We rent assembly equipment to small manufacturers and carry the repairs ourselves. We need a benchtop gantry that lays hot melt glue on parts, complete with its glue supply.

1. Volume: 400 machines a year.
2. Output: at least 280 parts an hour with one operator. Changing a part takes 10 s, and gluing it takes 10 s.
3. Work: part and fixture together up to 180 mm wide, 130 mm deep, 80 mm high and 10 kg. Our fixtures bolt down with M5 screws on a 40 mm grid.
4. Head: payload 5 kg, 600 mm/s in plan and 400 mm/s up and down. It must return to a point within 0.1 mm.
5. Glue: pellets, run at up to 200 °C, about 5 Pa·s when molten. We lay a 2 mm bead at 300 mm/s. The machine must hold 4 litres of molten glue.
6. Space: a bench 1,400 mm wide and 1,350 mm deep, with 1,000 mm of headroom, including everything that moves or trails.
7. Mass: under 100 kg in all.
8. Supplies: 230 V single phase, no more than 2,000 W; shop air at 0.5 to 0.6 MPa.
9. Stopping: one button stops all motion and takes the drive off the glue pressure. The head must not drop, also in a power cut.
10. Repair: our fitters change a nozzle on site without emptying the glue line. Keep the number of different spares low.
11. Price: we aim to pay 6,000 dollars a machine.
12. Maker: a general machine builder with milling, turning, sheet metal, welding and painting, and with outside suppliers for castings, forgings, extrusions, mouldings, springs, heat treatment, plating and circuit boards.

# The design

## Under 13 seconds a part

280 parts an hour leaves 12.9 s for each. Changing and gluing in turn take 20 s, so they must overlap. I take 50 mm to reach 600 mm/s, which is 0.6² / (2 x 0.05) = 3.6 m/s².

The other load cases are 10 kg on a moving fixture, 5 kg hung ahead of the guides, and glue at several MPa and 200 °C.

## What moves, and what stands still

| Choice | Option | At the brief's limits | Result |
|---|---|---|---|
| Layout | one table | 10 + 10 = 20 s, 180 an hour | too slow |
| | bridge travels over two fixed tables | (15 + 13.2) kg x 3.6 = 102 N | beyond one 84 N drive; two would have to be kept in step |
| | fixed bridge, two shuttle tables | (10 + 1.5) x 3.6 = 41 N | chosen |
| Drive | screw, 10 mm lead | 3,600 rpm at 600 mm/s | too fast for a stepper |
| | belt, 60 mm a turn | 600 rpm | chosen |
| Glue store | on the head | 4 litres weigh about 4 kg, plus a heated pot | beyond 5 kg |
| | beside the robot, with a heated hose | only the valve rides | chosen |

Two tables of 200 x 145 mm stand 266 apart and travel 300. The head crosses 500 above them and rises 100. The longest change of table, 446 mm, takes 446/600 + 0.6/3.6 = 0.9 s, and lifting and lowering by the full 100 mm 2 x (0.1/0.4 + 0.4/4) = 0.7 s. That makes 11.6 s a part.

The Z housing ends at 276 above the bench and the tables at 180, so work 96 high passes beneath. On Z's lower stop the nozzle is still 1 mm above a bare table.

## One belt drive, four times

Every axis uses a 57 mm square stepper (longer and with a brake on Z), a 20-tooth pulley, a 15 mm belt with steel cords, and the same idler, tensioner, anchor and home switch. This serves both the spares and the price. Servos with encoders would cost more, and these forces don't need them.

| Axis | Needed | Available |
|---|---|---|
| Y, each | 41 N + about 10 N friction | 0.8 N m x 2π / 0.06 m = 84 N |
| X | 13.2 x 3.6 = 48 N + about 15 N friction and hose | 84 N |
| Z, at the top | 80 - 8 N of spring + 8.2 x 4 = 105 N + about 10 N friction | 1.25 N m x 2π / 0.06 m = 131 N |

Each Y table runs on two 12 mm rails, X on two 15 mm rails and Z on one. The head's 80 N, taken as all at the nozzle, acts 128 mm ahead of the Z rail, and the two blocks stand 43 apart: 80 x 128 / 43 = 238 N on each. That is a small part of what a 15 mm block carries.

Bolted stop bushes catch each slide 2 mm beyond its travel.

## A head that stays up

The Z slide weighs 80 N with its payload. A tension spring takes 8 N of this at the top and 53 N at the bottom. Without power a 2 N m brake holds 2 x 2π / 0.06 = 209 N, so the spring isn't needed for safety. It only relieves the motor.

## Pressure from shop air

A 50 mm air cylinder drives a 22 mm plunger on a 16 mm rod. The plunger delivers on both strokes: 179 mm² counts on the way up and 201 mm² on the way down. At 0.4 MPa of air the glue reaches 0.4 x 1,963 / 201 = 3.9 MPa. The pump simply stalls when the valve shuts, so it needs no speed control.

A 2 mm bead at 300 mm/s is 0.94 cm³/s. By laminar flow this takes about 0.9 MPa in the 0.8 mm nozzle, 0.5 at the needle's seat and 0.2 in the hose. More than half is left for screens and passages.

Air lifts a 3 mm needle by 0.5 mm, and a spring shuts it. Hot, the spring has 92 N against 7.07 mm² x 5.9 MPa = 42 N of glue. The seat is held in the valve body and not in the nozzle, so the line stays shut when the nozzle is unscrewed.

## Where the heat must end

- **Head:** the valve's block hangs under 3 mm of glass-filled PPS, and a stainless pipe holds the solenoid clear.
- **Tank:** it stands on four stainless sleeves inside a 15 mm blanket.
- **Air cylinder:** it stands on stainless pillars 114 long. I estimate about 50 °C there, still to be tested.
- **Wiring:** a separate cabinet holds the three controllers and relays. Tank and valve each have a cut-out at 235 °C.

## Pieces at 400 a year

Dies for aluminium sections should pay at this volume, because one section replaces much milling, but all twelve have yet to be costed. On these sections rail seats get 2 mm of stock and block seats 1 mm, and both are milled, since a drawn surface isn't flat enough for them. Sheet parts need no tools of their own.

| Pieces | Material | Process and what it asks |
|---|---|---|
| Side members, front panel, posts, beam, saddles, carriages, Z body, covers | aluminium 6063-T6 | extruded, sawn, drilled; milled only at seats, openings and clearances |
| Deck, tables, cross members, tool plate | aluminium 6061-T6 | milled from plate; deck 8 mm |
| Heater block, valve body, manifold | aluminium 6061-T6 | milled; passages drilled straight from outside |
| Needle and its seat | stainless steel 420 | turned, hardened, ground |
| Seat plate, nozzle | brass C360 | milled; turned |
| Tank | aluminium A356 | sand cast with 2° draft, floor and rim machined, PTFE lined |
| Pump barrel; plunger and gland | 42CrMo4; phosphor bronze | turned |
| Casing, plinth, pump hood | steel DC01 | cut, folded, powder coated |
| Lid, filler neck, tank legs | stainless steel 304 | cut and folded; sawn tube |

Motors, rails, belts, bearings, drivers, supply, pendant, hose, heaters, controllers and air parts are bought.

## Cables and hose over 500 mm of X

Bridge cables climb inside the left post into the beam. Those for Z, its brake and the solenoid go on through a drag chain on top of the beam. The heated hose is tied to a mast on the tool plate and lies behind the robot in a loop that follows all of X. The pendant hangs on the front of the right post, centred on its outer edge: at X's hard stop the widest moving piece at the front, the X carriage, reaches 310 and the pendant begins at 312.

## Building and repairing it

1. Join side members, cross members and front panel.
2. Fit the electrics to their tray, lift it in from below, and wire it from above.
3. Build both Y drives on the deck and lower it onto its dowels. Its leads lie in loops, so it can be lifted again.
4. Add left post, beam and right post in turn, each onto dowels.
5. Add the Z unit, then the valve, which is built on the bench and clamped by one rod.
6. Build pump and tank, stand them on the plinth, and close the casing.

To renew the pump, a fitter takes off the casing top, the tank plate with the air cylinder, and the plinth's floor. The barrel's screws are reached with a key through two 8 mm holes in the plinth.

## Check against the brief

| Need | Verdict |
|---|---|
| 280 parts an hour | to be tested with the guard, which may add 12.9 - 11.6 = 1.3 s a part; about 310 by calculation without it |
| Work 180 x 130 x 80 mm | met: table 200 x 145, 96 mm of passage; but the nozzle stands out only 7 mm below its valve, so it can't reach into deep, narrow recesses |
| M5 on a 40 mm grid | met: 20 holes a table |
| 10 kg a table, 5 kg on the head | met by the force table above, as long as the motors keep that torque at speed (next line) |
| 600 and 400 mm/s | to be tested: motor torque at 600 rpm on 24 V, and Z's at 400 rpm, with only 131 - 115 = 16 N to spare |
| 0.1 mm return | to be tested: a full step is 60/200 = 0.3 mm, so it rests on microstepping |
| 200 °C; 2 mm bead at 300 mm/s | to be tested; pressure suffices by calculation |
| 4 litres | met: 189 x 217 x 140 mm is 5.7, less 0.5 for pump and fins |
| Bench 1,400 x 1,350 mm | to be checked once the guard is drawn: without it 1,200 wide and about 1,190 deep with the hose loop, so 200 and 160 are left |
| Headroom 1,000 mm | met without the guard: mast top 870 at Z's upper stop, which leaves 130 for it |
| Under 100 kg | to be weighed, guard included: 60 + 25 = 85 kg by estimate, so the guard may take 15 |
| 2,000 W | met: 350 + 1,000 + 250 + 150 = 1,750 W, and some 60 W for the supply's losses and the controllers |
| Air at 0.5 to 0.6 MPa | met: the valve opens on line air, (314 - 7) mm² x 0.5 MPa = 154 N against 120 N of spring, and the pump has a regulator, set to 0.4 |
| One stop | met for head and glue: drives off, needle shut, brake on, pump air exhausted. Missed for X and Y, which have no brake: a loaded table at full speed may coast 11.5 x 0.6² / 2 / 10 N = 0.2 m, or to its stop bush. A safety relay must keep the drivers fed until they have braked both, 0.6 / 3.6 = 0.17 s, but cut needle valve, brake and pump air at once. One relay now feeds them all, so separate feeds, contacts for the drivers' 12 A and room on the tray have to be worked out, and the stop is then to be tested |
| Nozzle change, few spares | met: the line stays shut; one drive for all axes, but for Z's motor and three belt lengths |
| 6,000 dollars | open: not costed, which must be done before release; extrusions, steppers and one shared drive serve it |
| Maker's own and outside processes | open: grinding (needle and seat) and PTFE lining (tank) aren't on the brief's list, so the buyer must be asked who does them |

Weak spots I accept, save where a change, sum or test is named:

- There is no guard, and nothing else keeps hands away from the moving table and head. The machine must have a guard that lets one table be loaded while the other works, with nothing moving within the operator's reach.
- After a stop the hose still holds pressure until the filter's drain cock is opened, and the heaters stay on. Fitters must open the cock before they loosen anything that holds glue.
- Without encoders a lost step shows only at the next homing. How often to home must be settled with the test of return.
- The pump reverses every 5 to 6 cm³, which may mark a long bead. Ten seconds of bead take 9.4 cm³, so this must be tried; if the mark shows, the glue line needs an accumulator.
- The 8 mm deck may sag about 0.1 mm under 10 kg. It must be measured all along Y, and ribbed if the nozzle's height suffers.
- The beam is an open channel. Its twist under the overhanging head must be calculated and measured, and a stiffer back plate fitted if it is too great.
- A runaway of X or Y at full speed is caught, but bends the stop's M5 screw. A thicker screw has to be drawn in.
- The home-switch leads share one plug type, as do the step leads and the button leads, so they are marked and tried at commissioning. They must be tried again after each repair. Brake and solenoid each have a plug type of their own, with pins 1.5 and 2 mm apart, because a swap of these two would let the brake's output open the glue valve.

## Hands too near hot glue and moving tables

The model that follows doesn't yet have the guard or the delayed stop. Both hold up its release.

design.py (build123d, millimetres) builds the pieces and their assembly, and ends with product, the parts list, where each made piece names the folder of its shop programs. Part 1 of 6:

FILE: design.py
"""Benchtop hot melt dispensing robot: two shuttle tables, an X bridge, a Z slide with a needle valve, and its melter."""

import math
from functools import cache
from typing import NamedTuple

from build123d import *


UP, DOWN, RIGHT, LEFT, BACK, FRONT = (0, 0, 1), (0, 0, -1), (1, 0, 0), (-1, 0, 0), (0, 1, 0), (0, -1, 0)
BOTH = (-1, 1)
CUT = Mode.SUBTRACT


def grid(across, along):
    return [(a, b) for a in across for b in along]


def pair(pitch, middle=0):
    return (middle - pitch / 2, middle + pitch / 2)


def row(count, pitch, middle=0):
    return [middle + (k - (count - 1) / 2) * pitch for k in range(count)]


# ---------------------------------------------------------------- screw holes and threads
PITCH = {3: 0.5, 4: 0.7, 5: 0.8, 6: 1, 8: 1.25, 10: 1.5, 12: 1.75}
TAP_DRILL = {3: 2.5, 4: 3.3, 5: 4.2, 6: 5, 8: 6.8, 10: 8.5, 12: 10.2}
CLEAR = {3: 3.4, 4: 4.5, 5: 5.5, 6: 6.6, 8: 9}
COUNTERBORE = {3: 6.5, 4: 7.5, 5: 9.5, 6: 11}
CLINCH_HOLE = {3: 4.2, 4: 5.4}
COUNTERSINK = 2.24  # ISO 10642 head, in diameters
G18, G14, FLARE, NOZZLE_THREAD = (9.73, 0.907), (13.16, 1.337), (14.29, 1.411), (9.53, 1.058)  # G1/8, G1/4, 9/16-18 UNF (JIC 37 degrees), 3/8-24 UNF
PORT, FILTER_THREAD, SLEEVE_THREAD = (14, 1.5), (20, 1.5), (7, 0.5)
TAPPING, TAPPING_PILOT, TAPPING_CLEAR = 3.9, 3.1, 4.4
DOWEL, DOWEL_IN, DOWEL_TIGHT, DOWEL_SLIP, DOWEL_ROOM = (4, 12), 8, 3.97, 4.02, 5  # ISO 2338 4 x 12, pressed into one piece and a slip fit in the other
STOCK = 1  # left on an extrusion where a seat is milled

# ---------------------------------------------------------------- base
BASE_W, BASE_D, BASE_H, FOOT_H = 660, 490, 118, 22
BED = 8  # deck, beam web and Z back: the plate that carries an axis
DECK_Z = FOOT_H + BASE_H
FEET = grid(pair(598), pair(430, BASE_D / 2))
SIDE_WEB, SIDE_RIB, SIDE_LIP, SIDE_LEDGE, SIDE_FOOT, SIDE_FOOT_T, LEDGE_Z = 7, 14, 10, 30, 45, 8, 96  # inside of the section
GROOVE_Z, GROOVE_W, GROOVE_DEEP = (23, 103), 8, 1.5
CROSS_T, CROSS_L, CROSS_SCREW_X, CROSS_SHOULDER, CROSS_NOTCH_R = 12, 630, 308, 295, 4.5
CROSS_Y = pair(BASE_D - CROSS_T, BASE_D / 2)
TONGUE_PLAY, TONGUE_SEAT, TONGUE_SEAT_X = 0.1, (40, LEDGE_Z - SIDE_FOOT_T, 6.5), 14.6
DECK_DOWELS, DECK_SLOT = grid(pair(620), (440,)), (7, DOWEL_SLIP, DOWEL_SLIP / 2)
CROSS_WINDOW, CROSS_WINDOW_X, CROSS_WINDOW_Z = (150, 64, 8), row(3, 200), 56
DECK_W, DECK_SUNK = BASE_W - 2 * SIDE_LIP - 0.6, 5.2
PANEL_WALL, PANEL_TOP, PANEL_NOSE, PANEL_FACE, PANEL_SLOPE = 4, 16, 64, 52, 38
PANEL_STEP_Z, PANEL_RIB_Z, PANEL_RIB = (47, 57), (33, 94), 9
PANEL_SCREWS = grid((-285, -90, 90, 285), PANEL_RIB_Z)
CAP_T, CAP_SCREWS = 3, [(-14, 112), (-57, 69), (-44, 5.5), *[(-4.8, z) for z in PANEL_RIB_Z]]
BUTTON_X, STOP_X, BUTTON_Y, BUTTON_D, STOP_D = (-133, 116, 166, 266), 216, -40, 19, 16
ROCKER_AT, ROCKER_CUT = (247, 22), (27, 22, 1.6)
SOCKET_AT, SOCKET_CUT, SOCKET_PITCH = (-247, 22), (20, 11.4, 2), 25  # DE-9 to IEC 60807-3, whose rear shell is 19.3 x 10.7
PLUG_L = 38
TRAY_W, TRAY_T, TRAY_LIP = 568, 2, 16
TRAY_SCREWS = grid(row(3, 250), CROSS_Y)
SHEET = 1.5
REAR_SCREWS = grid((-285, 100, -100, 285), (18, 80))
FAN_PITCH, INLET_X, INLET_CUT, INLET_PITCH, VENT_X = 50, -230, (28, 32, 2), 36, 215  # 60 mm fan, IEC 60320 C14 inlet
INLET_SCREWS = grid(pair(INLET_PITCH, INLET_X), (CROSS_WINDOW_Z,))
INTERLOCK_AT, GLAND_HOLE = (145, 40), 16.4  # M12 socket and cable glands, all with an M16 thread
SUPPLY_AT, SUPPLY_HOLES = (145, 130), grid(pair(150), pair(50))
DRIVER_AT, DRIVER_HOLES = [(x, 320) for x in (-215, -120, -25, 70)], grid((0,), pair(112))
RELAY_AT, FUSES_AT, STRIP_AT, EARTH_AT, STRIP_HOLES = (160, 300), (198, 300), (230, 300), (230, 400), grid((0,), pair(70))
UNIT_SCREWS = [*[(x + a, y + b) for x, y in DRIVER_AT for a, b in DRIVER_HOLES], *[(x + a, y + b) for x, y in (RELAY_AT, FUSES_AT, STRIP_AT) for a, b in STRIP_HOLES]]
FRAME_EARTH_AT = (85, 45)
BOARD_AT, BOARD, BOARD_HOLES, BOARD_LIFT = (-140, 130), (140, 100, 1.6), grid(pair(130), pair(90)), 8
HEADERS = {**dict(zip(("X step", "Z step", "Y1 step", "Y2 step", "X home", "Z home", "Y1 home", "Y2 home"), grid(row(8, 14.5), (42,)))),
           **dict(zip(("pendant", "start 1", "reset", "purge", "start 2", "stop"), grid(row(6, 18, -2), (-42,)))),
           **dict(zip(("supply", "switched", "valve", "brake"), grid((62,), row(4, 18))))}
HEADER_SERIES = {**dict.fromkeys(HEADERS, "XH"), "supply": "VH", "switched": "NV", "valve": "PH", "brake": "ZH"}  # JST; a lead fits only a header of its own kind
SERIES_PITCH = {"ZH": 1.5, "PH": 2, "XH": 2.5, "VH": 3.96, "NV": 5}

# ---------------------------------------------------------------- the belt drive that all four axes share
MOTOR_SQUARE, MOTOR_L, MOTOR_PILOT, MOTOR_SHAFT = 57, 56, 38.1, 8  # NEMA 23
Z_MOTOR_L, BRAKE_D, BRAKE_L = 76, 50, 32
MOTOR_HOLES, PILOT_BORE = grid(pair(47.14), pair(47.14)), MOTOR_PILOT + 0.2
LEAD, PULLEY_D, FLANGE_D, BELT_T, BELT_Z = 60, 18.3, 22, 1.3, (1, 16)  # HTD 3M, 20 teeth, 15 wide
IDLER_Z, IDLER_H, IDLER_FLANGE, IDLER_WEB = -0.5, 18, 1, 11
BEARING, BEARING_Z, BEARING_SEAT = (6, 13, 5), (0, 10), 12.99  # 686
SPACER_D, SPACER_BORE, SPACER_L, BEARING_GAP = 8, 6.1, BED + IDLER_Z, BEARING_Z[1] - BEARING[2]
IDLER_WINDOW = (32, 26, 13)
TENSIONER, TENSIONER_SCREWS, TENSIONER_SLOT, SHOULDER_SEAT = (24, 48, 12), pair(36), 10.5, 2.6
LUG, LUG_OFF, LUG_SCREWS, JACK_L = (10, 26, 10), 26, pair(16), 25
ANCHOR_L, ANCHOR_TOP, ANCHOR_V, ANCHOR_SLOT, ANCHOR_SLOT_DEEP = 30, 19.5, (-3, 14.5), (5, PULLEY_D / 2 + BELT_T), 15.2
ANCHOR_SCREWS, ANCHOR_GRUBS, CLAMP_T = grid(pair(22), (1,)), pair(9), 4
BUFFER_D, BUFFER_H, OVERTRAVEL = 14, 9, 2
SWITCH_V, SWITCH_OFF, SWITCH_SCREWS, LEAD_HOLE = 24, 13, pair(19), 6.5
PAD_H, RAIL_SHOULDER, SEAT_RUN_OUT, SWITCH_SEAT, BLOCK_ROOM = 2, 3, 2, (24, 32, 4.5), 1.5
FLAG_T, FLAG_REACH, FLAG_FOOT, FLAG_SCREWS, FLAG_RISE, FLAG_DROP = 1, 17, 16.5, (6.5, 12.5), 4.5, 9.5


class Guide(NamedTuple):
    """A miniature profile rail and its block."""
    rail_w: float
    rail_h: float
    pitch: float
    block_l: float
    block_w: float
    height: float
    holes: list


MGN12, MGN15 = Guide(12, 8, 25, 45.4, 27, 13, grid(pair(20), pair(20))), Guide(15, 10, 40, 42, 32, 16, grid(pair(20), pair(25)))


class Slide(NamedTuple):
    """One axis. Its bed's frame has u along the travel from its middle, v across, and w out of the rail seat."""
    name: str
    bed: Location
    travel: float
    pose: float
    motor: float
    idler: float
    belt: float
    guide: Guide
    rails: tuple
    rail_l: float
    blocks: tuple
    length: float
    home: int
    speed: float
    every: int
    seat: float = 5

    @property
    def carriage(self):
        return self.bed * Pos(self.pose, 0, 0)

    @property
    def rail_holes(self):
        return row(int((self.rail_l - 15) // self.guide.pitch) + 1, self.guide.pitch)

    @property
    def rail_screws(self):
        return grid(self.rail_holes[::self.every], self.rails)

    @property
    def block_screws(self):
        return [(u + a, v + b) for u, v in grid(self.blocks, self.rails) for a, b in self.guide.holes]

    @property
    def switch(self):
        return (self.home * ((self.travel + self.length) / 2 + SWITCH_OFF), -self.home * SWITCH_V)

    @property
    def buffers(self):
        return grid(pair(self.travel + ANCHOR_L + BUFFER_D + 2 * OVERTRAVEL), (self.belt,))

    @property
    def flag_screws(self):
        return [(-self.home * (SWITCH_V + v), self.guide.height + FLAG_RISE) for v in FLAG_SCREWS]


# ---------------------------------------------------------------- axes
NOZZLE_X, NOZZLE_Y, TABLE_X = -243, 245, pair(266)
BEAM_Z, X_SEAT_Y, Z_SEAT_Y, Z_MIDDLE = 436, 423, 373, 422
Y1, Y2 = (Slide(name, Plane((x, NOZZLE_Y, DECK_Z), BACK, UP).location, travel=300, pose=pose, motor=203, idler=-203, belt=0, guide=MGN12, rails=pair(64),
                rail_l=420, blocks=pair(70), length=116, home=-1, speed=600, every=2) for name, x, pose in zip(("Y1", "Y2"), TABLE_X, (-142, -132)))
XS = Slide("X", Plane((0, X_SEAT_Y, BEAM_Z), RIGHT, FRONT).location, travel=500, pose=NOZZLE_X, motor=298, idler=-298, belt=0, guide=MGN15, rails=pair(56),
           rail_l=620, blocks=pair(73), length=116, home=-1, speed=600, every=1, seat=7)
ZS = Slide("Z", Plane((NOZZLE_X, Z_SEAT_Y, Z_MIDDLE), UP, FRONT).location, travel=100, pose=-52, motor=116, idler=-116, belt=9, guide=MGN15, rails=(-20,),
           rail_l=190, blocks=pair(43), length=86, home=1, speed=400, every=1)
SLIDES = (Y1, Y2, XS, ZS)

# ---------------------------------------------------------------- Y modules and tables
Y_W, Y_H, Y_WALL, Y_SKIRT, Y_PLATE_T = 120, 26, 2.5, 12, 4
Y_COVER_SCREWS, Y_PLATE_SCREWS = grid(pair(111), (21.5,)), grid(pair(90), (6.5,))
Y_BLOCK, Y_BLOCK_SCREWS = (10, 102, 13), pair(70)
Y_BLOCK_U = BASE_D / 2 - Y_PLATE_T - Y_BLOCK[0] / 2
Y_DOWELS, Y_DOWEL_PROUD = grid(pair(350), pair(2 * Y1.rails[1] + MGN12.rail_w + DOWEL[0])), 2.5  # each rail is pushed against two
DECK_SCREWS = [(x + v, y) for x in TABLE_X for v in pair(40) for y in CROSS_Y]
SADDLE_W, SADDLE_WALL, SADDLE_Z, SADDLE_TOP, SADDLE_LEG, SADDLE_CHANNEL = 140, 8.5, (3, 9, 30), 22.5, (47, 56), 32
TABLE, TABLE_HOLES, TABLE_SCREWS = (145, 200, 10), grid(row(4, 40), row(5, 40)), grid(pair(76), pair(131.5))

# ---------------------------------------------------------------- bridge
POST_W, POST_D, POST_H, POST_Y, POST_WALL, POST_GROOVE = 35, 100, 463, 390, 5, 77
POST_VOIDS, POST_CAP_SCREWS, POST_CAP_T = ((16.5, 32.5), (41.5, 58), (65, 89)), (4, 61.5), 2  # the beam's screws clamp through webs
POST_BOLTS, POST_ACCESS = grid((21, 84), GROOVE_Z), 14
POST_DOWELS, BEAM_DOWELS, Z_BODY_DOWELS = [(8, 42), (94.5, 86)], grid((-34, 6), (-BED / 2,)), grid((0,), pair(88))
POST_CABLE_Y, POST_CABLE_Z, CABLE_HOLE, BUSH_ROOM = 77, (63, BEAM_Z - FOOT_H), 20.6, 23
BEAM_H, BEAM_FLANGE, BEAM_FRONT, BEAM_BACK, BEAM_LIP, BEAM_LIP_KEPT, BEAM_LIP_CUT = 100, 5, 25, -65.5, (41, 17), 16, (14, 4.5)  # inside of the section
BEAM_SCREWS = [(s * v, w) for s in BOTH for v, w in ((45.5, 21), (43, -4), (43, -60.5))]
BEAM_COVER_SCREWS = grid(row(3, 270), pair(86))
X_COVER_L, X_COVER_H, X_COVER_T, X_COVER_SCREWS = 724, 76, 6, grid(pair(710), pair(31))
X_PLATE_TOP, X_ARM, X_PAD_V, X_PAD_W, X_ARM_L, X_NOTCH = MGN15.height + XS.seat, (39, 44), 49, (27, 42), 85, 8
Z_BODY_SCREWS = grid(pair(73), pair(88))
CHAIN_Y, CHAIN_W, CHAIN_H, CHAIN_R, CHAIN_PITCH = 467, 42, 20, 34, 26
CHAIN_BEND_X, CHAIN_LINKS = 79, (14, 11)
CHAIN_ENDS = [CHAIN_BEND_X - n * CHAIN_PITCH for n in CHAIN_LINKS]
CHAIN_TAB, CHAIN_SCREWS, CHAIN_HOLE_X = 7, pair(30), -314
BEAM_TOP = BEAM_Z + BEAM_H / 2
PENDANT_X = BASE_W / 2 + POST_W  # set out to the right post's outer edge, clear of the Z unit over all of X
PENDANT_GAP, PENDANT_LEAN, PENDANT_OFF = 5, 9, (0, -0.8, 0.6)
HOOK_Z, HOOK_W, HOOK_T, HOOK_REACH, HOOK_LIP, HOOK_DROP = BEAM_Z - BEAM_H / 2, 36, 2, 13, (12, 9), 140
HOOK_FOOT = PENDANT_GAP + HOOK_DROP * math.tan(math.radians(PENDANT_LEAN))
HOOK_SCREWS = grid((-10,), pair(80, -HOOK_DROP / 2))

# ---------------------------------------------------------------- Z unit
Z_W, Z_WALL, Z_FRONT, Z_ENDS, Z_CAP_T = 90, 4, 43, (-138, 161), 8
Z_GROOVES, Z_CAP_SCREWS = (6, 26), grid(pair(80), (-4,))
Z_COVER_W, Z_COVER_AT, Z_COVER_T, Z_COVER_SCREWS = 80, 51, 4, pair(30)
BOX_BACK, BOX_H, BOX_WALL, BOX_GROOVES, BOX_FLOOR_T = -69, 78, 4, row(4, 12, -39), 2
BOX_SCREWS = grid(pair(82), (-21, -57))
BOX_WINDOW, BOX_WINDOW_AT, BRACKET_SCREWS, BRACKET_ENDS = (68, 57.6, 3.5), (38, ZS.belt), grid(pair(14, 28), (-31,)), (21, 44)
Z_FLOOR_TOP, Z_LEG, Z_WING, Z_CHEEK, Z_CHEEK_L, TOOL_AT = 24, (36, 40), (44, 49.5), 41, 60, 61
TOOL_W, TOOL_T, TOOL_ENDS = 110, 10, (-167, 30)
TOOL_HOLES, TOOL_SPARE = grid([17.5 - 35 * k for k in range(4)], pair(95)), grid((-65, -127, -147), (0,))
SPRING_V, SPRING_W, SPRING_TOP, SPRING_LOW, SPRING_D, SPRING_WIRE = -20, 37.5, 153, -37, 24, 2
STUD_D, STUD_THREAD, STUD_L, STUD_NECK, STUD_NECK_W = 8, (5, PITCH[5]), 7.5, 5.5, 2.5
MAST_W, MAST_T, MAST_Z, MAST_SCREW_U, MAST_TIES = 30, 18, (291, 766), (0, -35), (16, 50)

# ---------------------------------------------------------------- glue valve, about the needle's axis
# On Z's lower stop the nozzle's tip stands 1 above the tables
MODULE, SEAT_Z, BODY_Z, CYLINDER_Z, CYLINDER_TOP = 30, 188, 198, 242, 261
MODULE_SCREWS, MODULE_SIDE_SCREWS = grid(pair(21), pair(21)), grid(pair(20), (215,))
GLUE_Z, WEEP_Z, AIR_Z, CHAMBER_TOP, AIR_SEAL_Z, AIR_RISER, VENT_Y = 208, 231, 236, 224, 236.5, -7.5, 8.5
NEEDLE_D, NEEDLE_TIP, NEEDLE_THREAD, NEEDLE_LIFT, NEEDLE_SEAL = 3, 1.5, (2.5, 0.45), 0.5, (3, 7, 3)
SEAT_D, SEAT_PLAY, SEAT_H, SEAT_BORE, SEAT_THROAT, SEAT_ANGLE = 12, 0.04, 4, 2, 1.5, 60
SEAT_SLOPE = math.tan(math.radians(SEAT_ANGLE / 2))
PISTON_BORE, PISTON_PLAY, PISTON_Z, PISTON_H, PISTON_GROOVE, VALVE_SPRING = 20, 0.1, CYLINDER_Z + 0.5, 5, (17.4, 2), (14, 2, 12)
PORT_RING, SEAT_RING, PLATE_RING, CYLINDER_RING, PISTON_RING, NOZZLE_RING = (5, 1.5), (7, 1.5), (13, 1.5), (21, 1.5), (17.5, 1.5), (8, 1.5)
RING_SEAT, NOZZLE_RING_SEAT = 1.2, (10.3, 2)
NOZZLE_LEAD, NOZZLE_LEAD_ANGLE, NOZZLE_LEAD_R = 0.5, 30, 0.1  # lead-in for the nozzle's ring, covered by its collar
NOZZLE_MOUTH = NOZZLE_RING_SEAT[0] + 2 * NOZZLE_LEAD * math.tan(math.radians(NOZZLE_LEAD_ANGLE))
NOZZLE_D, NOZZLE_FLATS, NOZZLE_COLLAR, NOZZLE_OUT, NOZZLE_IN, ORIFICE, ORIFICE_L = 13, 11, 4, 7, 9.5, 0.8, 2
NEEDLE_Z = BODY_Z + SEAT_THROAT - (SEAT_BORE - NEEDLE_TIP) / 2 / SEAT_SLOPE
SLEEVE_D, SLEEVE_H, SLEEVE_SHOULDER, SLEEVE_FLATS, SLEEVE_FLATS_L, SLEEVE_TAPPED, SLEEVE_NUT = 10, 21, 5, 9, 10, 10, (11, 3.5)
SPRING_GROOVE_R, SPRING_GROOVE_W, SPRING_FLOOR = (VALVE_SPRING[0] - VALVE_SPRING[1]) / 2, 2.5, 1.5
ROOF = CYLINDER_TOP - PISTON_Z - SPRING_FLOOR - VALVE_SPRING[2]
HEATER_BLOCK, HEATER_Z, HEATER_X = (40, 40, 74), 196, -35
WIRE_POCKET, WIRE_POCKET_DEEP, WIRE_POCKET_AT, CONDUIT_AT, COVER_SCREW_AT, COVER_LIP = (17, 46, 4), 12, (-8.5, 243), (6, 234), (8, 232), 7
VALVE_HEATER_AT, VALVE_SENSOR_AT, CUT_OUT_AT, HEAD_EARTH_AT = (WIRE_POCKET_AT[0], 248), (-13.5, 225), (-4.5, 225), (-12.5, 260)
VALVE_HEATER_L, CUT_OUT_D, CUT_OUT_L, TAIL_L, HEAD_LUG_T = 25, 6, 20, 5, 0.8
PIPE_X, PIPE_L, PIPE_THREAD, PIPE_BORE, PIPE_ENDS = -21.5, 68, (8, 1), 3.8, (-8, 74)
PIPE_COLLAR, PIPE_FLATS = 4, 9
CLAMP, CLAMP_X, CLAMP_SCREWS, CLAMP_GRUBS, INSULATOR_T = (28, 40, 24), -41, [(-10, 8), (10, -8)], grid((0,), pair(26)), 3
ROD_D, ROD_BORE, ROD_L = 12.7, 12.8, 77
ROD_Z = HEATER_Z + HEATER_BLOCK[2] + INSULATOR_T + CLAMP[2] / 2
BRACKET, BRACKET_X, BRACKET_BOLTS = (60, 27, 38), -25, grid((-3,), pair(25))
SOLENOID_TURN, HOSE_X, HOSE_D, CUFF_L = 34, -100, 38, 81

# ---------------------------------------------------------------- melter, about the middle of its plinth
MELTER_AT, PLINTH, PLINTH_FLANGE = (-591, 350), (362, 310, 138), 22
PLINTH_SCREWS, PLINTH_SIDE_Z = grid(pair(282), (55, 100)), (32, 134)
OUTLET_AT, OUTLET_HOLE, OUTLET_SCREWS = (-137, 68), 27, grid(pair(29), pair(29))
BREAKER_AT, BREAKER_CUT, BREAKER_SCREWS = (-50, 69), (34, 46, 1), grid((0,), pair(61))
GAUGE_AT, GAUGE_HOLE, REGULATOR_AT, REGULATOR_HOLE = (28, 88), 40.4, (28, 38), 30.4
GLANDS, AIR_PORTS, AIR_HOLE = [(96, 60), (-60, 90), (150, 60)], [(28, 60), (-12, 60)], 14.4
DUMP_VALVE, DUMP_AT, DUMP_PORTS, KEY_HOLE = (30, 80, 50), (160, 90), pair(30), 8  # the valve hangs under the cabinet, clear of the tank's heat
CORD_END, REGULATOR_PORTS = (126, 315, 18), grid(pair(20), (11,))
WIRE_HOLES, WIRE_HOLE = [(138, -62), (62, 0)], 32
CASING_W, CASING_X, CABINET_W, CABINET_X, CASING_D, CASING_TOP = 270, -43, 80, 138, 306, 380
WALL_FLANGE, WALL_FOOT, FOOT_SCREW_Y, CASING_FEET, CABINET_FEET = 36, 18, 142, pair(232), pair(40)
WALL_H = CASING_TOP - SHEET - PLINTH[2]
SIDE_D, SIDE_H, SIDE_SCREWS, TOP_SCREWS = 266, 238, grid(pair(250), (25, 214)), grid(pair(250), (230,))
SIDE_WINDOW = (-74, 114, 66)
GUARD_X, GUARD_Y, GUARD_FOOT, GUARD_SCREWS = -141.5, (-102, -70, 130), 18, grid((-131,), (-50, 120))
NIPPLE_HOLE, HEATER_HATCH = 26, 50
TOP_D, TOP_SKIRT, TOP_SPLIT = 312, 20, 101
CONTROLLER_Z, CONTROLLER_CUT = row(3, 68, 261), 45.3  # DIN 43700, 48 x 48
LOUVRE, LOUVRES = (72, 16, 6), grid(pair(108, -6), row(8, 24, 125))
LID, LID_AT, KNOB_AT, FILL, FILL_Y = (248, 148, 27), (-46, -59), (-83, 0), (180, 108, 10), -52
HINGE_Y, HINGE_L, KNUCKLE_D, LID_RELIEF, LID_OPEN = pair(76), 40, 5, 5.5, 96.6
LEAF_W, LEAF_T, HINGE_SCREWS = 18, 1, grid((-12,), pair(26))
NECK, NECK_H, NECK_T, NECK_FOOT, NECK_SCREWS = (184, 112), 29, 1, 15, grid(pair(120), pair(128, FILL_Y))
PUMP_AT, TOWER, TOWER_T, TOWER_R, TOWER_HATCH = (-97, 71), (132, 106, 225), 1.2, 10, (124, 72, 5)
TOWER_FOOT, TOWER_SCREWS = 16, grid(pair(90), pair(88))
VENT, VENT_PITCH = (28, 3), 6.2
FRONT_VENTS, SIDE_VENTS = grid(pair(56), row(32, VENT_PITCH, 117)), grid(pair(46), row(29, VENT_PITCH, 107))
TANK, TANK_Z, TANK_WALL, TANK_FLOOR, TANK_R, DRAFT = (216, 244, 160), 190, 11, 20, 28, 2
FINS, FIN_T, FIN_H, FIN_Y = row(3, 48), 12, 50, (-90, 25)
TANK_LEGS, LEG_D, LEG_WALL = [(-80, -85), (80, -85), (80, 85), (0, 85)], 16, 4
TANK_PLATE_T, JACKET_T, RIM_SCREWS = 8, 15, grid(pair(TANK[0] - TANK_WALL), row(3, 80))
HEATER_D, SENSOR_D, TANK_HEATERS, TANK_HEATER_L, GRUB_X, THERMOSTAT_AT = 9.5, 4, pair(110), 100, 85, (45, 20)
PUMP_IN_TANK = (PUMP_AT[0] - CASING_X, PUMP_AT[1])
MANIFOLD, MANIFOLD_AT, MANIFOLD_SUNK, GALLERY_Z = (86, 150, 40), (-7, 1), 6.5, 20  # about the pump's axis
FLOOR_RING, FLOOR_RING_X, FLOOR_GROOVE = (66, 2), -4, (3, 1.5)
RELIEF_ROOM, RELIEF_BORE, RELIEF_RING, RELIEF_RING_AT = 20, (9, 26), (6.5, 1.5), 23
RELIEF_LEAD, RELIEF_LEAD_ANGLE, RELIEF_LEAD_R = 1.2, 20, 0.5  # lead-in for the ring, to ISO 3601-2
RELIEF_MOUTH = RELIEF_BORE[0] + 2 * RELIEF_LEAD * math.tan(math.radians(RELIEF_LEAD_ANGLE))
MANIFOLD_SCREWS, BARREL_SCREWS, FILTER_Y, HOSE_PORT_X, RETURN_X = grid((-39, 29), (-30, 26)), grid((0,), pair(36)), -54, 14, -33
BARREL_D, BARREL_H, PUMP_BORE, PUMP_ROD_D, PUMP_STROKE, DOWNPIPE_X, DOWNPIPE_D = 54, 130, 22, 16, 30, -18, 9
PUMP_HOLE, BALL_STOP_HOLE, TUNNEL_Z, INLET_SEAT_Z, BALL_STOP_Z, BORE_Z, GLAND_ROOM_Z = BARREL_D + 0.5, 4.97, 27, 38, 53.5, 58, 104
GLAND_D, GLAND_IN, GLAND_FLANGE, GLAND_GROOVE, GLAND_SCREWS, ROD_SEAL = 34, 20, 8, (31, 2.7), grid(pair(31), pair(31)), (16, 22, 5)
PLUNGER_Z, PLUNGER_H, PLUNGER_LAND, PLUNGER_SEAT, PLUNGER_PORT, PLUNGER_D, PLUNGER_NECK = 60, 38, 12, 14, 4, PUMP_BORE - 0.06, PUMP_ROD_D - 0.2
PLUNGER_OUTLET, PLUNGER_OUTLET_Z = 4.2, 17.5
PUMP_ROD_L, ROD_STUD, PLUNGER_TAPPED, ROD_TAPPED, GLAND_PLAY, GLAND_BORE = 114, 14, 16.5, 15, 0.06, PUMP_ROD_D + 0.1
GLAND_RING, DELIVERY_RING, SCREW_RING, RETAINER_T, RETAINER_IN, COUPLING_D, COUPLING_L = (GLAND_GROOVE[0], 2), (10, 1.5), (7, 1.5), 4, 2, 24, 32
PILLARS, PILLAR_D, PILLAR_L, PILLAR_TAPPED, AIR_CYLINDER = grid(pair(48), pair(48)), 12, 114, 13, (64, 70)
PILOT_SCREWS, SSR_Z, SSR_HOLES = grid((0,), pair(24)), row(3, 62, 104), grid((0,), pair(48))
CYLINDER_PORTS, PILOT, PILOT_OUTLETS, PILOT_INLET, UNION_L = [(-13, 7.5), (13, 62.5)], (90, 36, 28), [(16, -9), (28, 9)], (-16, 9), 13
SINK_AT, MELTER_STRIP_AT, MELTER_EARTH_AT = (118, 0), (138, 88), (160, -35)
CABINET_EARTH_AT, CASING_EARTH_AT, TANK_EARTH_AT = (-100, 15), (100, 25), (45, -20)


# ================================================================ features
def on_x(points, x):
    return [(x, a, b) for a, b in points]


def on_y(points, y):
    return [(a, y, b) for a, b in points]


def on_z(points, z=0):
    return [(a, b, z) for a, b in points]


def shifted(points, a=0, b=0):
    return [(p + a, q + b) for p, q in points]


def facing(points, out, frame=Location()):
    """A place at each point, with its z axis along out."""
    return [frame * Plane(p, z_dir=out).location for p in points]


def mirrored(half):
    """The corners of a symmetric outline from those of one side."""
    return [*half, *[(-c[0], *c[1:]) for c in reversed(half)]]


def outline(corners, plane=Plane.XY, radius=0):
    """A sketch through corners (a, b) or (a, b, radius)."""
    with BuildSketch(plane) as sketch:
        Polygon(*[c[:2] for c in corners], align=None)
        radii = [c[2] if len(c) > 2 else radius for c in corners]
        for r in sorted(set(radii) - {0}):
            fillet([v for v in sketch.vertices() if any(own == r and math.dist(c[:2], (v.X, v.Y)) < 1e-4 for c, own in zip(corners, radii))], r)
    return sketch.sketch


def prism(corners, axis, ends, radius=0, mode=Mode.ADD):
    """An outline drawn out along X (corners y, z), Y (corners x, z) or Z (corners x, y)."""
    plane, way = {"X": (Plane.YZ.offset(ends[0]), RIGHT), "Y": (Plane.XZ.offset(-ends[0]), BACK), "Z": (Plane.XY.offset(ends[0]), UP)}[axis]
    extrude(outline(corners, plane, radius), ends[1] - ends[0], dir=way, mode=mode)


def oblong(a, b):
    return [(a[0], b[0]), (a[1], b[0]), (a[1], b[1]), (a[0], b[1])]


def block(x, y, z, radius=0, mode=Mode.ADD):
    with BuildSketch(Plane((sum(x) / 2, sum(y) / 2, min(z)), RIGHT, UP)) as sketch:
        size = abs(x[1] - x[0]), abs(y[1] - y[0])
        RectangleRounded(*size, radius) if radius else Rectangle(*size)
    extrude(sketch.sketch, abs(z[1] - z[0]), mode=mode)


def turned(profile, mode=Mode.ADD):
    """A profile of (radius, z) revolved about Z."""
    revolve(outline(profile, Plane.XZ), Axis.Z, mode=mode)


def pegs(points, out, d, length, sides=0, mode=Mode.ADD):
    """Round bosses, or polygons of d across the flats, standing on points along out."""
    with BuildSketch(*[Plane(p, z_dir=out) for p in points]) as sketch:
        RegularPolygon(d / 2, sides, major_radius=False) if sides else Circle(d / 2)
    extrude(sketch.sketch, length, dir=out, mode=mode)


def windows(points, plane, size, depth, mode=CUT):
    """Openings of (length, width, corner radius) at points of a plane, sunk behind it."""
    length, width, radius = size
    with BuildSketch(plane) as sketch:
        with Locations(*points):
            if not radius:
                Rectangle(length, width)
            elif 2 * radius < width:
                RectangleRounded(length, width, radius)
            else:
                SlotOverall(length, width)
    extrude(sketch.sketch, -depth, mode=mode)


@cache
def hole_shape(profile):
    with BuildPart() as shape:
        turned(profile)
    return shape.part


def holes(points, out, *steps, point=False, countersink=0):
    """Holes in a face that looks along out, by steps of (diameter, depth); point: they end in the drill's cone."""
    profile, z = [(0, 0)], 0
    if countersink:
        profile.append((countersink / 2, 0))
        z = (steps[0][0] - countersink) / 2
    for d, depth in steps:
        profile += [(d / 2, z), (d / 2, -depth)]
        z = -depth
    profile.append((0, z - point * d / 2 / math.tan(math.radians(59))))
    with Locations(*facing(points, out)):
        add(hole_shape(tuple(profile)), mode=CUT)


def tap_drill(thread):
    return TAP_DRILL.get(thread) or round(thread[0] - thread[1], 1)


def tapped(points, out, thread, depth):
    """Blind tapped holes, drilled two pitches deeper; thread is a coarse size or (diameter, pitch)."""
    d, pitch = thread if isinstance(thread, tuple) else (thread, PITCH[thread])
    holes(points, out, (d, depth), (tap_drill(thread), depth + 2 * pitch), point=True)


def counterbored(points, out, size, sunk, through):
    holes(points, out, (COUNTERBORE[size], sunk), (CLEAR[size], through))


def countersunk(points, out, size, through):
    holes(points, out, (CLEAR[size], through), countersink=COUNTERSINK * size)


def dowel_holes(points, out, tight=False):
    """Blind and reamed."""
    holes(points, out, (DOWEL_TIGHT, DOWEL_IN + 1) if tight else (DOWEL_SLIP, DOWEL_ROOM), point=True)


def ring_recess(ring, depth=RING_SEAT):
    """Diameter and depth of the recess for an O-ring of (bore, cord) that seals a face."""
    return ring[0] + 2 * ring[1] + 0.2, depth


def ring_lead_in(points, out, mouth, bore, length, edge):
    """A taper that eases an O-ring into a bore, with both its edges rounded."""
    rim, end = mouth / 2 + edge, -length - edge
    with Locations(*facing(points, out)):
        add(hole_shape(((0, edge), (rim, edge), (rim, 0), (mouth / 2, 0, edge), (bore / 2, -length, edge), (bore / 2, end), (0, end))), mode=CUT)


def folded(line, t, radius=None):
    """The section of a bent sheet. line runs along one face, and the metal lies to its left."""
    radius = radius or t
    ways = [(Vector(*b) - Vector(*a)).normalized() for a, b in zip(line, line[1:])]
    near, far = [], []
    for corner, before, after in zip(line, ways[:1] + ways, ways + ways[-1:]):
        left, mitre = before.cross(after).Z, Vector(0, 0, 1).cross(before + after) * (t / (1 + before.dot(after)))
        radii = (0, 0) if abs(left) < 1e-9 else (radius + t, radius) if left > 0 else (radius, radius + t)
        near.append((*corner, radii[0]))
        far.append((corner[0] + mitre.X, corner[1] + mitre.Y, radii[1]))
    return near + far[::-1]


def pan(x, y, x_flanges, y_flanges, t):
    """A sheet with its outer face on z = 0 and flanges (low side, high side; 0 for none) folded up. The corners close to 0.3."""
    def section(span, flanges):
        line = [(span[0], flanges[0]), (span[0], 0), (span[1], 0), (span[1], flanges[1])]
        return folded(list(dict.fromkeys(line)), t)

    def within(span, flanges, by):
        return (span[0] + by * bool(flanges[0]), span[1] - by * bool(flanges[1]))

    prism(section(x, x_flanges), "Y", within(y, y_flanges, 2 * t + 0.5))
    prism(section(y, y_flanges), "X", within(x, x_flanges, 2 * t + 0.5))
    for edge, inward, height in zip(x, (t, -t), x_flanges):
        if height:
            block((edge, edge + inward), within(y, y_flanges, t + 0.3), (2 * t + 0.5, height))
    for edge, inward, height in zip(y, (t, -t), y_flanges):
        if height:
            block(within(x, x_flanges, t), (edge, edge + inward), (2 * t + 0.5, height))


def drive_holes(s, frame=Location()):
    """All that an axis needs in its bed: rails, motor, idler, jack lug, buffers and home switch."""
    def spots(points):
        return [(frame * Pos(u, v)).position for u, v in points]

    holes(spots([(s.motor, s.belt)]), UP, (PILOT_BORE, BED))
    windows([(s.idler, s.belt)], Plane(frame), IDLER_WINDOW, BED)
    holes(spots([*s.rail_screws, *shifted(grid((LUG_OFF,), LUG_SCREWS), s.idler, s.belt), *shifted(grid((0,), SWITCH_SCREWS), *s.switch)]), UP, (3, BED))
    holes(spots([*shifted(MOTOR_HOLES, s.motor, s.belt), *shifted(grid((0,), TENSIONER_SCREWS), s.idler, s.belt)]), UP, (4, BED))
    holes(spots(s.buffers), UP, (5, BED))
    holes(spots([s.switch]), UP, (LEAD_HOLE, BED))


def rail_pad(s, v):
    """Corners, from the outside inward, of the ridge that an extruded bed has along the rail at v."""
    side = math.copysign(1, v)
    outer, inner = v + side * (s.guide.rail_w / 2 + RAIL_SHOULDER), v - side * s.guide.rail_w / 2
    return [(outer, 0), (outer, PAD_H), (inner, PAD_H), (inner, 0)]


def rail_seat_middles(s):
    return [v - math.copysign(SEAT_RUN_OUT / 2, v) for v in s.rails]


def rail_seats(s, ends):
    """The ridges are milled down to flat seats, each with a shoulder that its rail is pushed against."""
    for v in rail_seat_middles(s):
        block(ends, pair(s.guide.rail_w + SEAT_RUN_OUT, v), (0, PAD_H), mode=CUT)
    windows([s.switch], Plane.XY.offset(PAD_H), SWITCH_SEAT, PAD_H)


def carriage_seats(s, top):
    """The seats of the rail blocks, and the face that carries the load, are milled flat and parallel."""
    for v in s.rails:
        block(pair(s.length), pair(s.guide.block_w + BLOCK_ROOM, v), (s.guide.height - STOCK, s.guide.height), mode=CUT)
    split(bisect_by=Plane.XY.offset(top), keep=Keep.BOTTOM)


def carriage_holes(s, top):
    """Screws for the rail blocks, the belt anchor and the home flag."""
    seat = s.guide.height + s.seat
    holes(on_z(s.block_screws, seat), UP, (CLEAR[3], s.seat))
    if top > seat:
        holes(on_z(s.block_screws, top), UP, (COUNTERBORE[3], top - seat))
    countersunk(on_z(shifted(ANCHOR_SCREWS, 0, s.belt), top), UP, 3, top - ANCHOR_TOP)
    tapped(on_x(s.flag_screws, s.home * s.length / 2), (s.home, 0, 0), 3, 6)


def grooved(face, places, width, deep):
    """Corners that run up a face at a = face, with a groove at each place."""
    return [c for p in places for c in ((face, p - width / 2), (face - deep, p - width / 2 + deep), (face - deep, p + width / 2 - deep), (face, p + width / 2))]


def slope_z(y):
    return BASE_H + (y + PANEL_TOP) * math.tan(math.radians(PANEL_SLOPE))


# ================================================================ extruded sections
DIE_R = 0.5
SIDE_SECTION = [(0, 0), *grooved(0, GROOVE_Z, GROOVE_W, GROOVE_DEEP), (0, BASE_H), (-SIDE_LIP, BASE_H), (-SIDE_LIP, BASE_H - BED, 0.3), (-SIDE_LEDGE, BASE_H - BED),
                (-SIDE_LEDGE, LEDGE_Z - STOCK), (-SIDE_WEB, LEDGE_Z - STOCK, 3), (-SIDE_WEB, GROOVE_Z[0] + 9, 3), (-SIDE_RIB, GROOVE_Z[0] + 9, 2), (-SIDE_RIB, SIDE_FOOT_T + STOCK),
                (-SIDE_FOOT, SIDE_FOOT_T + STOCK), (-SIDE_FOOT, 0)]
PANEL_OUTSIDE = [(0, BASE_H), (-PANEL_TOP, BASE_H, 4), (-PANEL_NOSE, slope_z(-PANEL_NOSE), 5), (-PANEL_NOSE, PANEL_STEP_Z[1], 9), (-PANEL_FACE, PANEL_STEP_Z[0], 9),
                 (-PANEL_FACE, 0, 2), (0, 0)]
SLOPE_WALL, NOSE_IN, FACE_IN = PANEL_WALL / math.cos(math.radians(PANEL_SLOPE)), PANEL_WALL - PANEL_NOSE, PANEL_WALL - PANEL_FACE
PANEL_SECTION = [  # the ribs inside take the screws
    *PANEL_OUTSIDE, (0, PANEL_RIB_Z[0] + 6), (-PANEL_RIB, PANEL_RIB_Z[0] + 6), (-PANEL_RIB, PANEL_RIB_Z[0] - 6), (-PANEL_WALL, PANEL_RIB_Z[0] - 6), (-PANEL_WALL, PANEL_WALL),
    (-39, PANEL_WALL), (-39, 10), (FACE_IN, 10), (FACE_IN, PANEL_STEP_Z[0] + 2, 13), (NOSE_IN, PANEL_STEP_Z[1] + 2, 5), (NOSE_IN, 64.5), (-52, 64.5), (-52, 73.5), (NOSE_IN, 73.5),
    (NOSE_IN, slope_z(NOSE_IN) - SLOPE_WALL, 1), (-19, slope_z(-19) - SLOPE_WALL), (-19, 107.5), (-9.5, 107.5), (-9.5, BASE_H - PANEL_WALL), (-PANEL_WALL, BASE_H - PANEL_WALL),
    (-PANEL_WALL, PANEL_RIB_Z[1] + 6), (-PANEL_RIB, PANEL_RIB_Z[1] + 6), (-PANEL_RIB, PANEL_RIB_Z[1] - 6), (0, PANEL_RIB_Z[1] - 6)]
POST_SECTION = [(0, 0), (POST_W, 0, 2), *grooved(POST_W, [POST_GROOVE], 4, 1.2), (POST_W, POST_D, 2), (0, POST_D)]
POST_HOLLOWS = [oblong((POST_WALL, POST_W - POST_WALL), void) for void in POST_VOIDS]
BEAM_IN = BEAM_H / 2 - BEAM_FLANGE
BEAM_SECTION = mirrored([(BEAM_IN, -BED, 2), (BEAM_IN, BEAM_BACK + 10), (BEAM_IN - 7, BEAM_BACK + 10), (BEAM_IN - 7, BEAM_BACK), (BEAM_H / 2, BEAM_BACK), (BEAM_H / 2, BEAM_FRONT, 1.5),
                         (BEAM_LIP[0], BEAM_FRONT), BEAM_LIP, (BEAM_IN, BEAM_LIP[1]), (BEAM_IN, 0), *rail_pad(XS, XS.rails[1])])
X_COVER_SECTION = mirrored([(X_COVER_H / 2, 0), (X_COVER_H / 2, X_COVER_T / 2, 1.5), (X_COVER_H / 2 - 12, X_COVER_T, 30)])
RAW_12, RAW_15 = MGN12.height - STOCK, MGN15.height - STOCK
X_CARRIAGE_SECTION = mirrored([(12, ANCHOR_TOP), (12, RAW_15), (X_ARM[1], RAW_15), (X_ARM[1], X_PAD_W[0]), (X_PAD_V, X_PAD_W[0]), (X_PAD_V, X_PAD_W[1] + STOCK),
                               (X_ARM[0], X_PAD_W[1] + STOCK), (X_ARM[0], X_PLATE_TOP)])
Y_COVER_SECTION = mirrored([(Y_W / 2 - 8, Y_H - Y_WALL), (Y_W / 2 - 8, Y_H - 8, 2), (Y_W / 2 - Y_WALL, Y_H - 8), (Y_W / 2 - Y_WALL, Y_H - Y_SKIRT), (Y_W / 2, Y_H - Y_SKIRT), (Y_W / 2, Y_H, 1)])

SADDLE_SECTION = mirrored([(SADDLE_CHANNEL / 2, ANCHOR_TOP), (SADDLE_CHANNEL / 2, RAW_12), (SADDLE_LEG[0], RAW_12), (SADDLE_LEG[0], SADDLE_Z[0]), (SADDLE_W / 2, SADDLE_Z[0]),
                           (SADDLE_W / 2, SADDLE_Z[2] + STOCK), (SADDLE_W / 2 - SADDLE_WALL, SADDLE_Z[2] + STOCK), (SADDLE_W / 2 - SADDLE_WALL, SADDLE_Z[1]), (SADDLE_LEG[1], SADDLE_Z[1]),
                           (SADDLE_LEG[1], Y_H - 9), (Y_W / 2 - 9, Y_H - 9, 2), (Y_W / 2 - 9, SADDLE_TOP)])
Z_SIDE = [(Z_W / 2, -BED), *grooved(Z_W / 2, Z_GROOVES, 6, 0.8), (Z_W / 2, Z_FRONT, 3), (Z_W / 2 - Z_WALL, Z_FRONT), (Z_W / 2 - Z_WALL, 0)]
Z_BODY_SECTION = [*Z_SIDE, *reversed([*[(-c[0], *c[1:]) for c in Z_SIDE], *rail_pad(ZS, ZS.rails[0])])]
Z_COVER_SECTION = mirrored([(Z_COVER_W / 2, 0), (Z_COVER_W / 2, Z_COVER_T / 2, 1), (Z_COVER_W / 2 - 14, Z_COVER_T, 50)])
BOX_IN, BOX_RIB = Z_W / 2 - BOX_WALL, Z_W / 2 - 7
BOX_SECTION = mirrored([(Z_W / 2, BOX_BACK, 2), *grooved(Z_W / 2, BOX_GROOVES, 5, 0.8), (Z_W / 2, -BED), (BOX_IN, -BED), (BOX_IN, -17), (BOX_RIB, -17), (BOX_RIB, -25), (BOX_IN, -25),
                        (BOX_IN, -53), (BOX_RIB, -53), (BOX_RIB, BOX_BACK + BOX_WALL)])
Z_CARRIAGE_SECTION = [(ZS.belt - 12.5, RAW_15), (ZS.belt - 12.5, ANCHOR_TOP), (ZS.belt + 16, ANCHOR_TOP), (ZS.belt + 16, RAW_15),
                      *mirrored([(Z_LEG[1], RAW_15), (Z_LEG[1], Z_WING[0]), (TOOL_W / 2, Z_WING[0]), (TOOL_W / 2, TOOL_AT + STOCK), (Z_CHEEK, TOOL_AT + STOCK), (Z_CHEEK, Z_WING[1]),
                                 (Z_LEG[0], Z_WING[1]), (Z_LEG[0], Z_FLOOR_TOP, 0.2)])]


def handed(corners, side):
    return [(side * c[0], *c[1:]) for c in corners]


# ================================================================ base
TONGUE_SEATS = grid((0, BASE_D), ((SIDE_FOOT_T + LEDGE_Z) / 2,))


def make_side_member(side):
    """side is 1 at the right and -1 at the left; the outer face is x = 0. Each end has a milled seat for a cross member's tongue."""
    out = (side, 0, 0)
    with BuildPart() as member:
        prism(handed(SIDE_SECTION, side), "Y", (0, BASE_D), DIE_R)
        windows(TONGUE_SEATS, Plane.YZ.offset(-side * SIDE_FOOT), TONGUE_SEAT, side * (TONGUE_SEAT_X - SIDE_FOOT))
        cross = grid((side * (CROSS_SCREW_X - BASE_W / 2),), CROSS_Y)
        counterbored(on_z(cross, BASE_H - BED), UP, 5, 6, BASE_H - BED - LEDGE_Z)
        holes(on_z(cross), DOWN, (CLEAR[5], SIDE_FOOT_T))
        holes([(x - side * BASE_W / 2, y, 0) for x, y in FEET if x * side > 0], DOWN, (6, SIDE_FOOT_T + STOCK))
        holes(on_x(shifted(POST_DOWELS, POST_Y), 0), out, (DOWEL_SLIP, SIDE_WEB))
        dowel_holes([(x - side * BASE_W / 2, y, BASE_H - BED) for x, y in DECK_DOWELS if x * side > 0], UP, tight=True)
        for y, z in POST_BOLTS:
            holes([(0, POST_Y + y, z)], out, (8, SIDE_RIB)) if z < LEDGE_Z else tapped([(0, POST_Y + y, z)], out, 8, 13)
        if side < 0:
            holes([(0, POST_Y + POST_CABLE_Y, POST_CABLE_Z[0])], out, (CABLE_HOLE, SIDE_WEB))
    return member.part


def make_cross_member():
    """. z is measured from the underside of the base."""
    end, top, tongue = CROSS_L / 2, BASE_H - BED, LEDGE_Z - TONGUE_PLAY
    with BuildPart() as member:
        prism(mirrored([(end, SIDE_FOOT_T), (end, tongue), (CROSS_SHOULDER, tongue, CROSS_NOTCH_R), (CROSS_SHOULDER, top)]), "Y", pair(CROSS_T))
        windows(grid(CROSS_WINDOW_X, (CROSS_WINDOW_Z,)), Plane.XZ.offset(CROSS_T / 2), CROSS_WINDOW, CROSS_T)
        holes(on_y(PANEL_SCREWS, -CROSS_T / 2), FRONT, (CLEAR[5], CROSS_T))
        holes(on_y([*REAR_SCREWS, FRAME_EARTH_AT], -CROSS_T / 2), FRONT, (4, CROSS_T))
        tapped([(s * CROSS_SCREW_X, 0, tongue) for s in BOTH] + [(x, 0, top) for x, y in DECK_SCREWS if y == CROSS_Y[0]], UP, 5, 11)
        tapped([(s * CROSS_SCREW_X, 0, SIDE_FOOT_T) for s in BOTH], DOWN, 5, 11)
        tapped([(x, 0, SIDE_FOOT_T) for x, y in TRAY_SCREWS if y == CROSS_Y[0]], DOWN, 4, 9)
    return member.part


DECK_PIVOT, DECK_SLOT_AT = shifted(DECK_DOWELS, 0, -BASE_D / 2)


def make_deck():
    """A hole and a slot in its underside take the side members' dowels, which set Y square to the bridge."""
    with BuildPart() as deck:
        block(pair(DECK_W), pair(BASE_D), (-BED, 0), 1)
        for x in TABLE_X:
            drive_holes(Y1, Pos(x, 0) * Rot(0, 0, 90))
            holes(on_z(shifted(grid(Y_BLOCK_SCREWS, pair(2 * Y_BLOCK_U)), x)), UP, (4, BED))
            holes([(x + v, u, 0) for u, v in Y_DOWELS], UP, (DOWEL_TIGHT, BED))
        dowel_holes(on_z([DECK_PIVOT], -BED), DOWN)
        windows([DECK_SLOT_AT], Plane.XY.offset(DOWEL_ROOM - BED), DECK_SLOT, DOWEL_ROOM)
        counterbored(on_z(shifted(DECK_SCREWS, 0, -BASE_D / 2)), UP, 5, DECK_SUNK, BED)
    return deck.part


SLOPE_OUT = (0, -math.sin(math.radians(PANEL_SLOPE)), math.cos(math.radians(PANEL_SLOPE)))


def on_slope(places):
    return [(x, BUTTON_Y, slope_z(BUTTON_Y)) for x in places]


def make_front_panel():
    with BuildPart() as panel:
        prism(PANEL_SECTION, "X", pair(BASE_W), DIE_R)
        holes(on_slope(BUTTON_X), SLOPE_OUT, (BUTTON_D + 0.2, PANEL_WALL))
        holes(on_slope([STOP_X]), SLOPE_OUT, (STOP_D + 0.2, PANEL_WALL))
        windows([ROCKER_AT], Plane.XZ.offset(PANEL_FACE), ROCKER_CUT, PANEL_WALL)
        windows([SOCKET_AT], Plane.XZ.offset(PANEL_FACE), SOCKET_CUT, PANEL_WALL)
        holes(on_y(shifted(grid(pair(SOCKET_PITCH), (0,)), *SOCKET_AT), -PANEL_FACE), FRONT, (3, PANEL_WALL))
        holes(on_y(PANEL_SCREWS, 0), BACK, (5, PANEL_RIB))
        for side in BOTH:
            tapped(on_x(CAP_SCREWS, side * BASE_W / 2), (side, 0, 0), 3, 8)
    return panel.part


def make_end_cap():
    with BuildPart() as cap:
        prism(PANEL_OUTSIDE, "Z", (0, CAP_T), 1)
        holes(on_z(CAP_SCREWS, CAP_T), UP, (CLEAR[3], CAP_T))
    return cap.part


def make_floor_tray():
    """. It carries all the electrics, which are wired and serviced from above, with the deck lifted."""
    with BuildPart() as tray:
        prism(folded([(-TRAY_W / 2, TRAY_LIP), (-TRAY_W / 2, 0), (TRAY_W / 2, 0), (TRAY_W / 2, TRAY_LIP)], TRAY_T), "Y", (CROSS_T + 2, BASE_D - CROSS_T - 2))
        block(pair(TRAY_W - 20), (0, BASE_D), (0, TRAY_T), 2)
        holes(on_z([*TRAY_SCREWS, *shifted(SUPPLY_HOLES, *SUPPLY_AT)], TRAY_T), UP, (CLEAR[4], TRAY_T))
        holes(on_z([*UNIT_SCREWS, EARTH_AT], TRAY_T), UP, (CLINCH_HOLE[4], TRAY_T))
        holes(on_z(shifted(BOARD_HOLES, *BOARD_AT), TRAY_T), UP, (CLINCH_HOLE[3], TRAY_T))
    return tray.part


def make_rear_panel():
    face = Plane.XY.offset(SHEET)
    with BuildPart() as panel:
        block(pair(BASE_W - 2), (1, BASE_H - 1), (0, SHEET), 2)
        holes(on_z([*REAR_SCREWS, *grid(pair(FAN_PITCH), pair(FAN_PITCH, CROSS_WINDOW_Z))], SHEET), UP, (CLEAR[4], SHEET))
        windows(grid((0, *pair(48, VENT_X)), row(8, 7, CROSS_WINDOW_Z)), face, (40, 4, 2), SHEET)
        windows([(INLET_X, CROSS_WINDOW_Z)], face, INLET_CUT, SHEET)
        holes(on_z(INLET_SCREWS, SHEET), UP, (CLEAR[3], SHEET))
        holes(on_z([INTERLOCK_AT], SHEET), UP, (GLAND_HOLE, SHEET))
    return panel.part


def make_motion_board():
    with BuildPart() as board:
        block(pair(BOARD[0]), pair(BOARD[1]), (0, BOARD[2]))
        holes(on_z(BOARD_HOLES, BOARD[2]), UP, (3.2, BOARD[2]))
    return board.part


# ================================================================ belt drive
def make_idler():
    seat, web, run, flange, top = BEARING_SEAT / 2, IDLER_WEB / 2, PULLEY_D / 2, FLANGE_D / 2, IDLER_H
    with BuildPart() as idler:
        turned([(seat + 0.3, 0), (flange, 0), (flange, IDLER_FLANGE), (run, IDLER_FLANGE), (run, top - IDLER_FLANGE), (flange, top - IDLER_FLANGE), (flange, top),
                (seat + 0.3, top), (seat, top - 0.3), (seat, BEARING_Z[1]), (web, BEARING_Z[1]), (web, BEARING[2]), (seat, BEARING[2]), (seat, 0.3)])
    return idler.part


def make_spacer(length):
    with BuildPart() as spacer:
        turned(oblong((SPACER_BORE / 2, SPACER_D / 2), (0, length)))
    return spacer.part


def make_tensioner():
    """It slides behind the bed and carries the idler's shoulder screw."""
    length, width, thick = TENSIONER
    with BuildPart() as tensioner:
        block(pair(length), pair(width), (-thick, 0), 2)
        windows(grid((0,), TENSIONER_SCREWS), Plane.XY, (TENSIONER_SLOT, CLEAR[4], CLEAR[4] / 2), thick)
        holes([(0, 0, 0)], UP, (BEARING[0], SHOULDER_SEAT), (5, thick))
    return tensioner.part


def make_jack_lug():
    length, width, thick = LUG
    with BuildPart() as lug:
        block(pair(length), pair(width), (-thick, 0))
        holes(on_z(grid((0,), LUG_SCREWS)), UP, (CLEAR[3], thick))
        holes([(length / 2, 0, -thick / 2)], RIGHT, (4, length))
    return lug.part


def make_belt_anchor():
    """Two set screws press the toothed plate and both belt ends against its outer wall."""
    with BuildPart() as anchor:
        block(pair(ANCHOR_L), ANCHOR_V, (BELT_Z[0], ANCHOR_TOP), 1)
        block(pair(ANCHOR_L), ANCHOR_SLOT, (BELT_Z[0], BELT_Z[0] + ANCHOR_SLOT_DEEP), mode=CUT)
        tapped(on_z(ANCHOR_SCREWS, ANCHOR_TOP), UP, 3, 9)
        holes(on_y(grid(ANCHOR_GRUBS, (sum(BELT_Z) / 2,)), ANCHOR_V[0]), FRONT, (3, ANCHOR_SLOT[0] - ANCHOR_V[0]))
    return anchor.part


def make_home_flag():
    with BuildPart() as flag:
        prism(folded([(-FLAG_REACH, -FLAG_T / 2), (0, -FLAG_T / 2), (0, FLAG_FOOT)], FLAG_T), "Z", pair(8))
        block((-FLAG_REACH, -7), pair(FLAG_T), (-FLAG_DROP, 0))
        holes(on_x(grid(FLAG_SCREWS, (0,)), 0), RIGHT, (CLEAR[3], FLAG_T))
    return flag.part


# ================================================================ Y modules
def make_y_cover():
    length = BASE_D - 2 * Y_PLATE_T
    with BuildPart() as cover:
        prism(Y_COVER_SECTION, "X", pair(length), DIE_R)
        for end in BOTH:
            tapped(on_x(Y_COVER_SCREWS, end * length / 2), (end, 0, 0), 3, 8)
    return cover.part


def make_y_end_plate():
    with BuildPart() as plate:
        block(pair(Y_W), (0, Y_H), (0, Y_PLATE_T), 1)
        countersunk(on_z(Y_COVER_SCREWS, Y_PLATE_T), UP, 3, Y_PLATE_T)
        countersunk(on_z(Y_PLATE_SCREWS, Y_PLATE_T), UP, 4, Y_PLATE_T)
    return plate.part


def make_y_end_block():
    length, width, high = Y_BLOCK
    with BuildPart() as bar:
        block(pair(length), pair(width), (0, high))
        holes(on_z(grid((0,), Y_BLOCK_SCREWS), high), UP, (CLEAR[4], high))
        holes(on_x(Y_PLATE_SCREWS, length / 2), RIGHT, (4, length))
    return bar.part


def make_saddle():
    with BuildPart() as saddle:
        prism(SADDLE_SECTION, "X", pair(Y1.length), DIE_R)
        carriage_seats(Y1, SADDLE_Z[2])
        carriage_holes(Y1, SADDLE_TOP)
        tapped(on_z(TABLE_SCREWS, SADDLE_Z[2]), UP, 4, 9)
    return saddle.part


def make_table():
    length, width, thick = TABLE
    with BuildPart() as table:
        block(pair(length), pair(width), (0, thick), 2)
        holes(on_z(TABLE_HOLES, thick), UP, (5, thick))
        counterbored(on_z(TABLE_SCREWS, thick), UP, 4, 5, thick)
    return table.part


# ================================================================ bridge
POST_TOP_SCREWS, POST_TOP_DOWELS = ([(X_SEAT_Y - POST_Y - w, BEAM_Z - FOOT_H + v) for v, w in places] for places in (BEAM_SCREWS, BEAM_DOWELS))
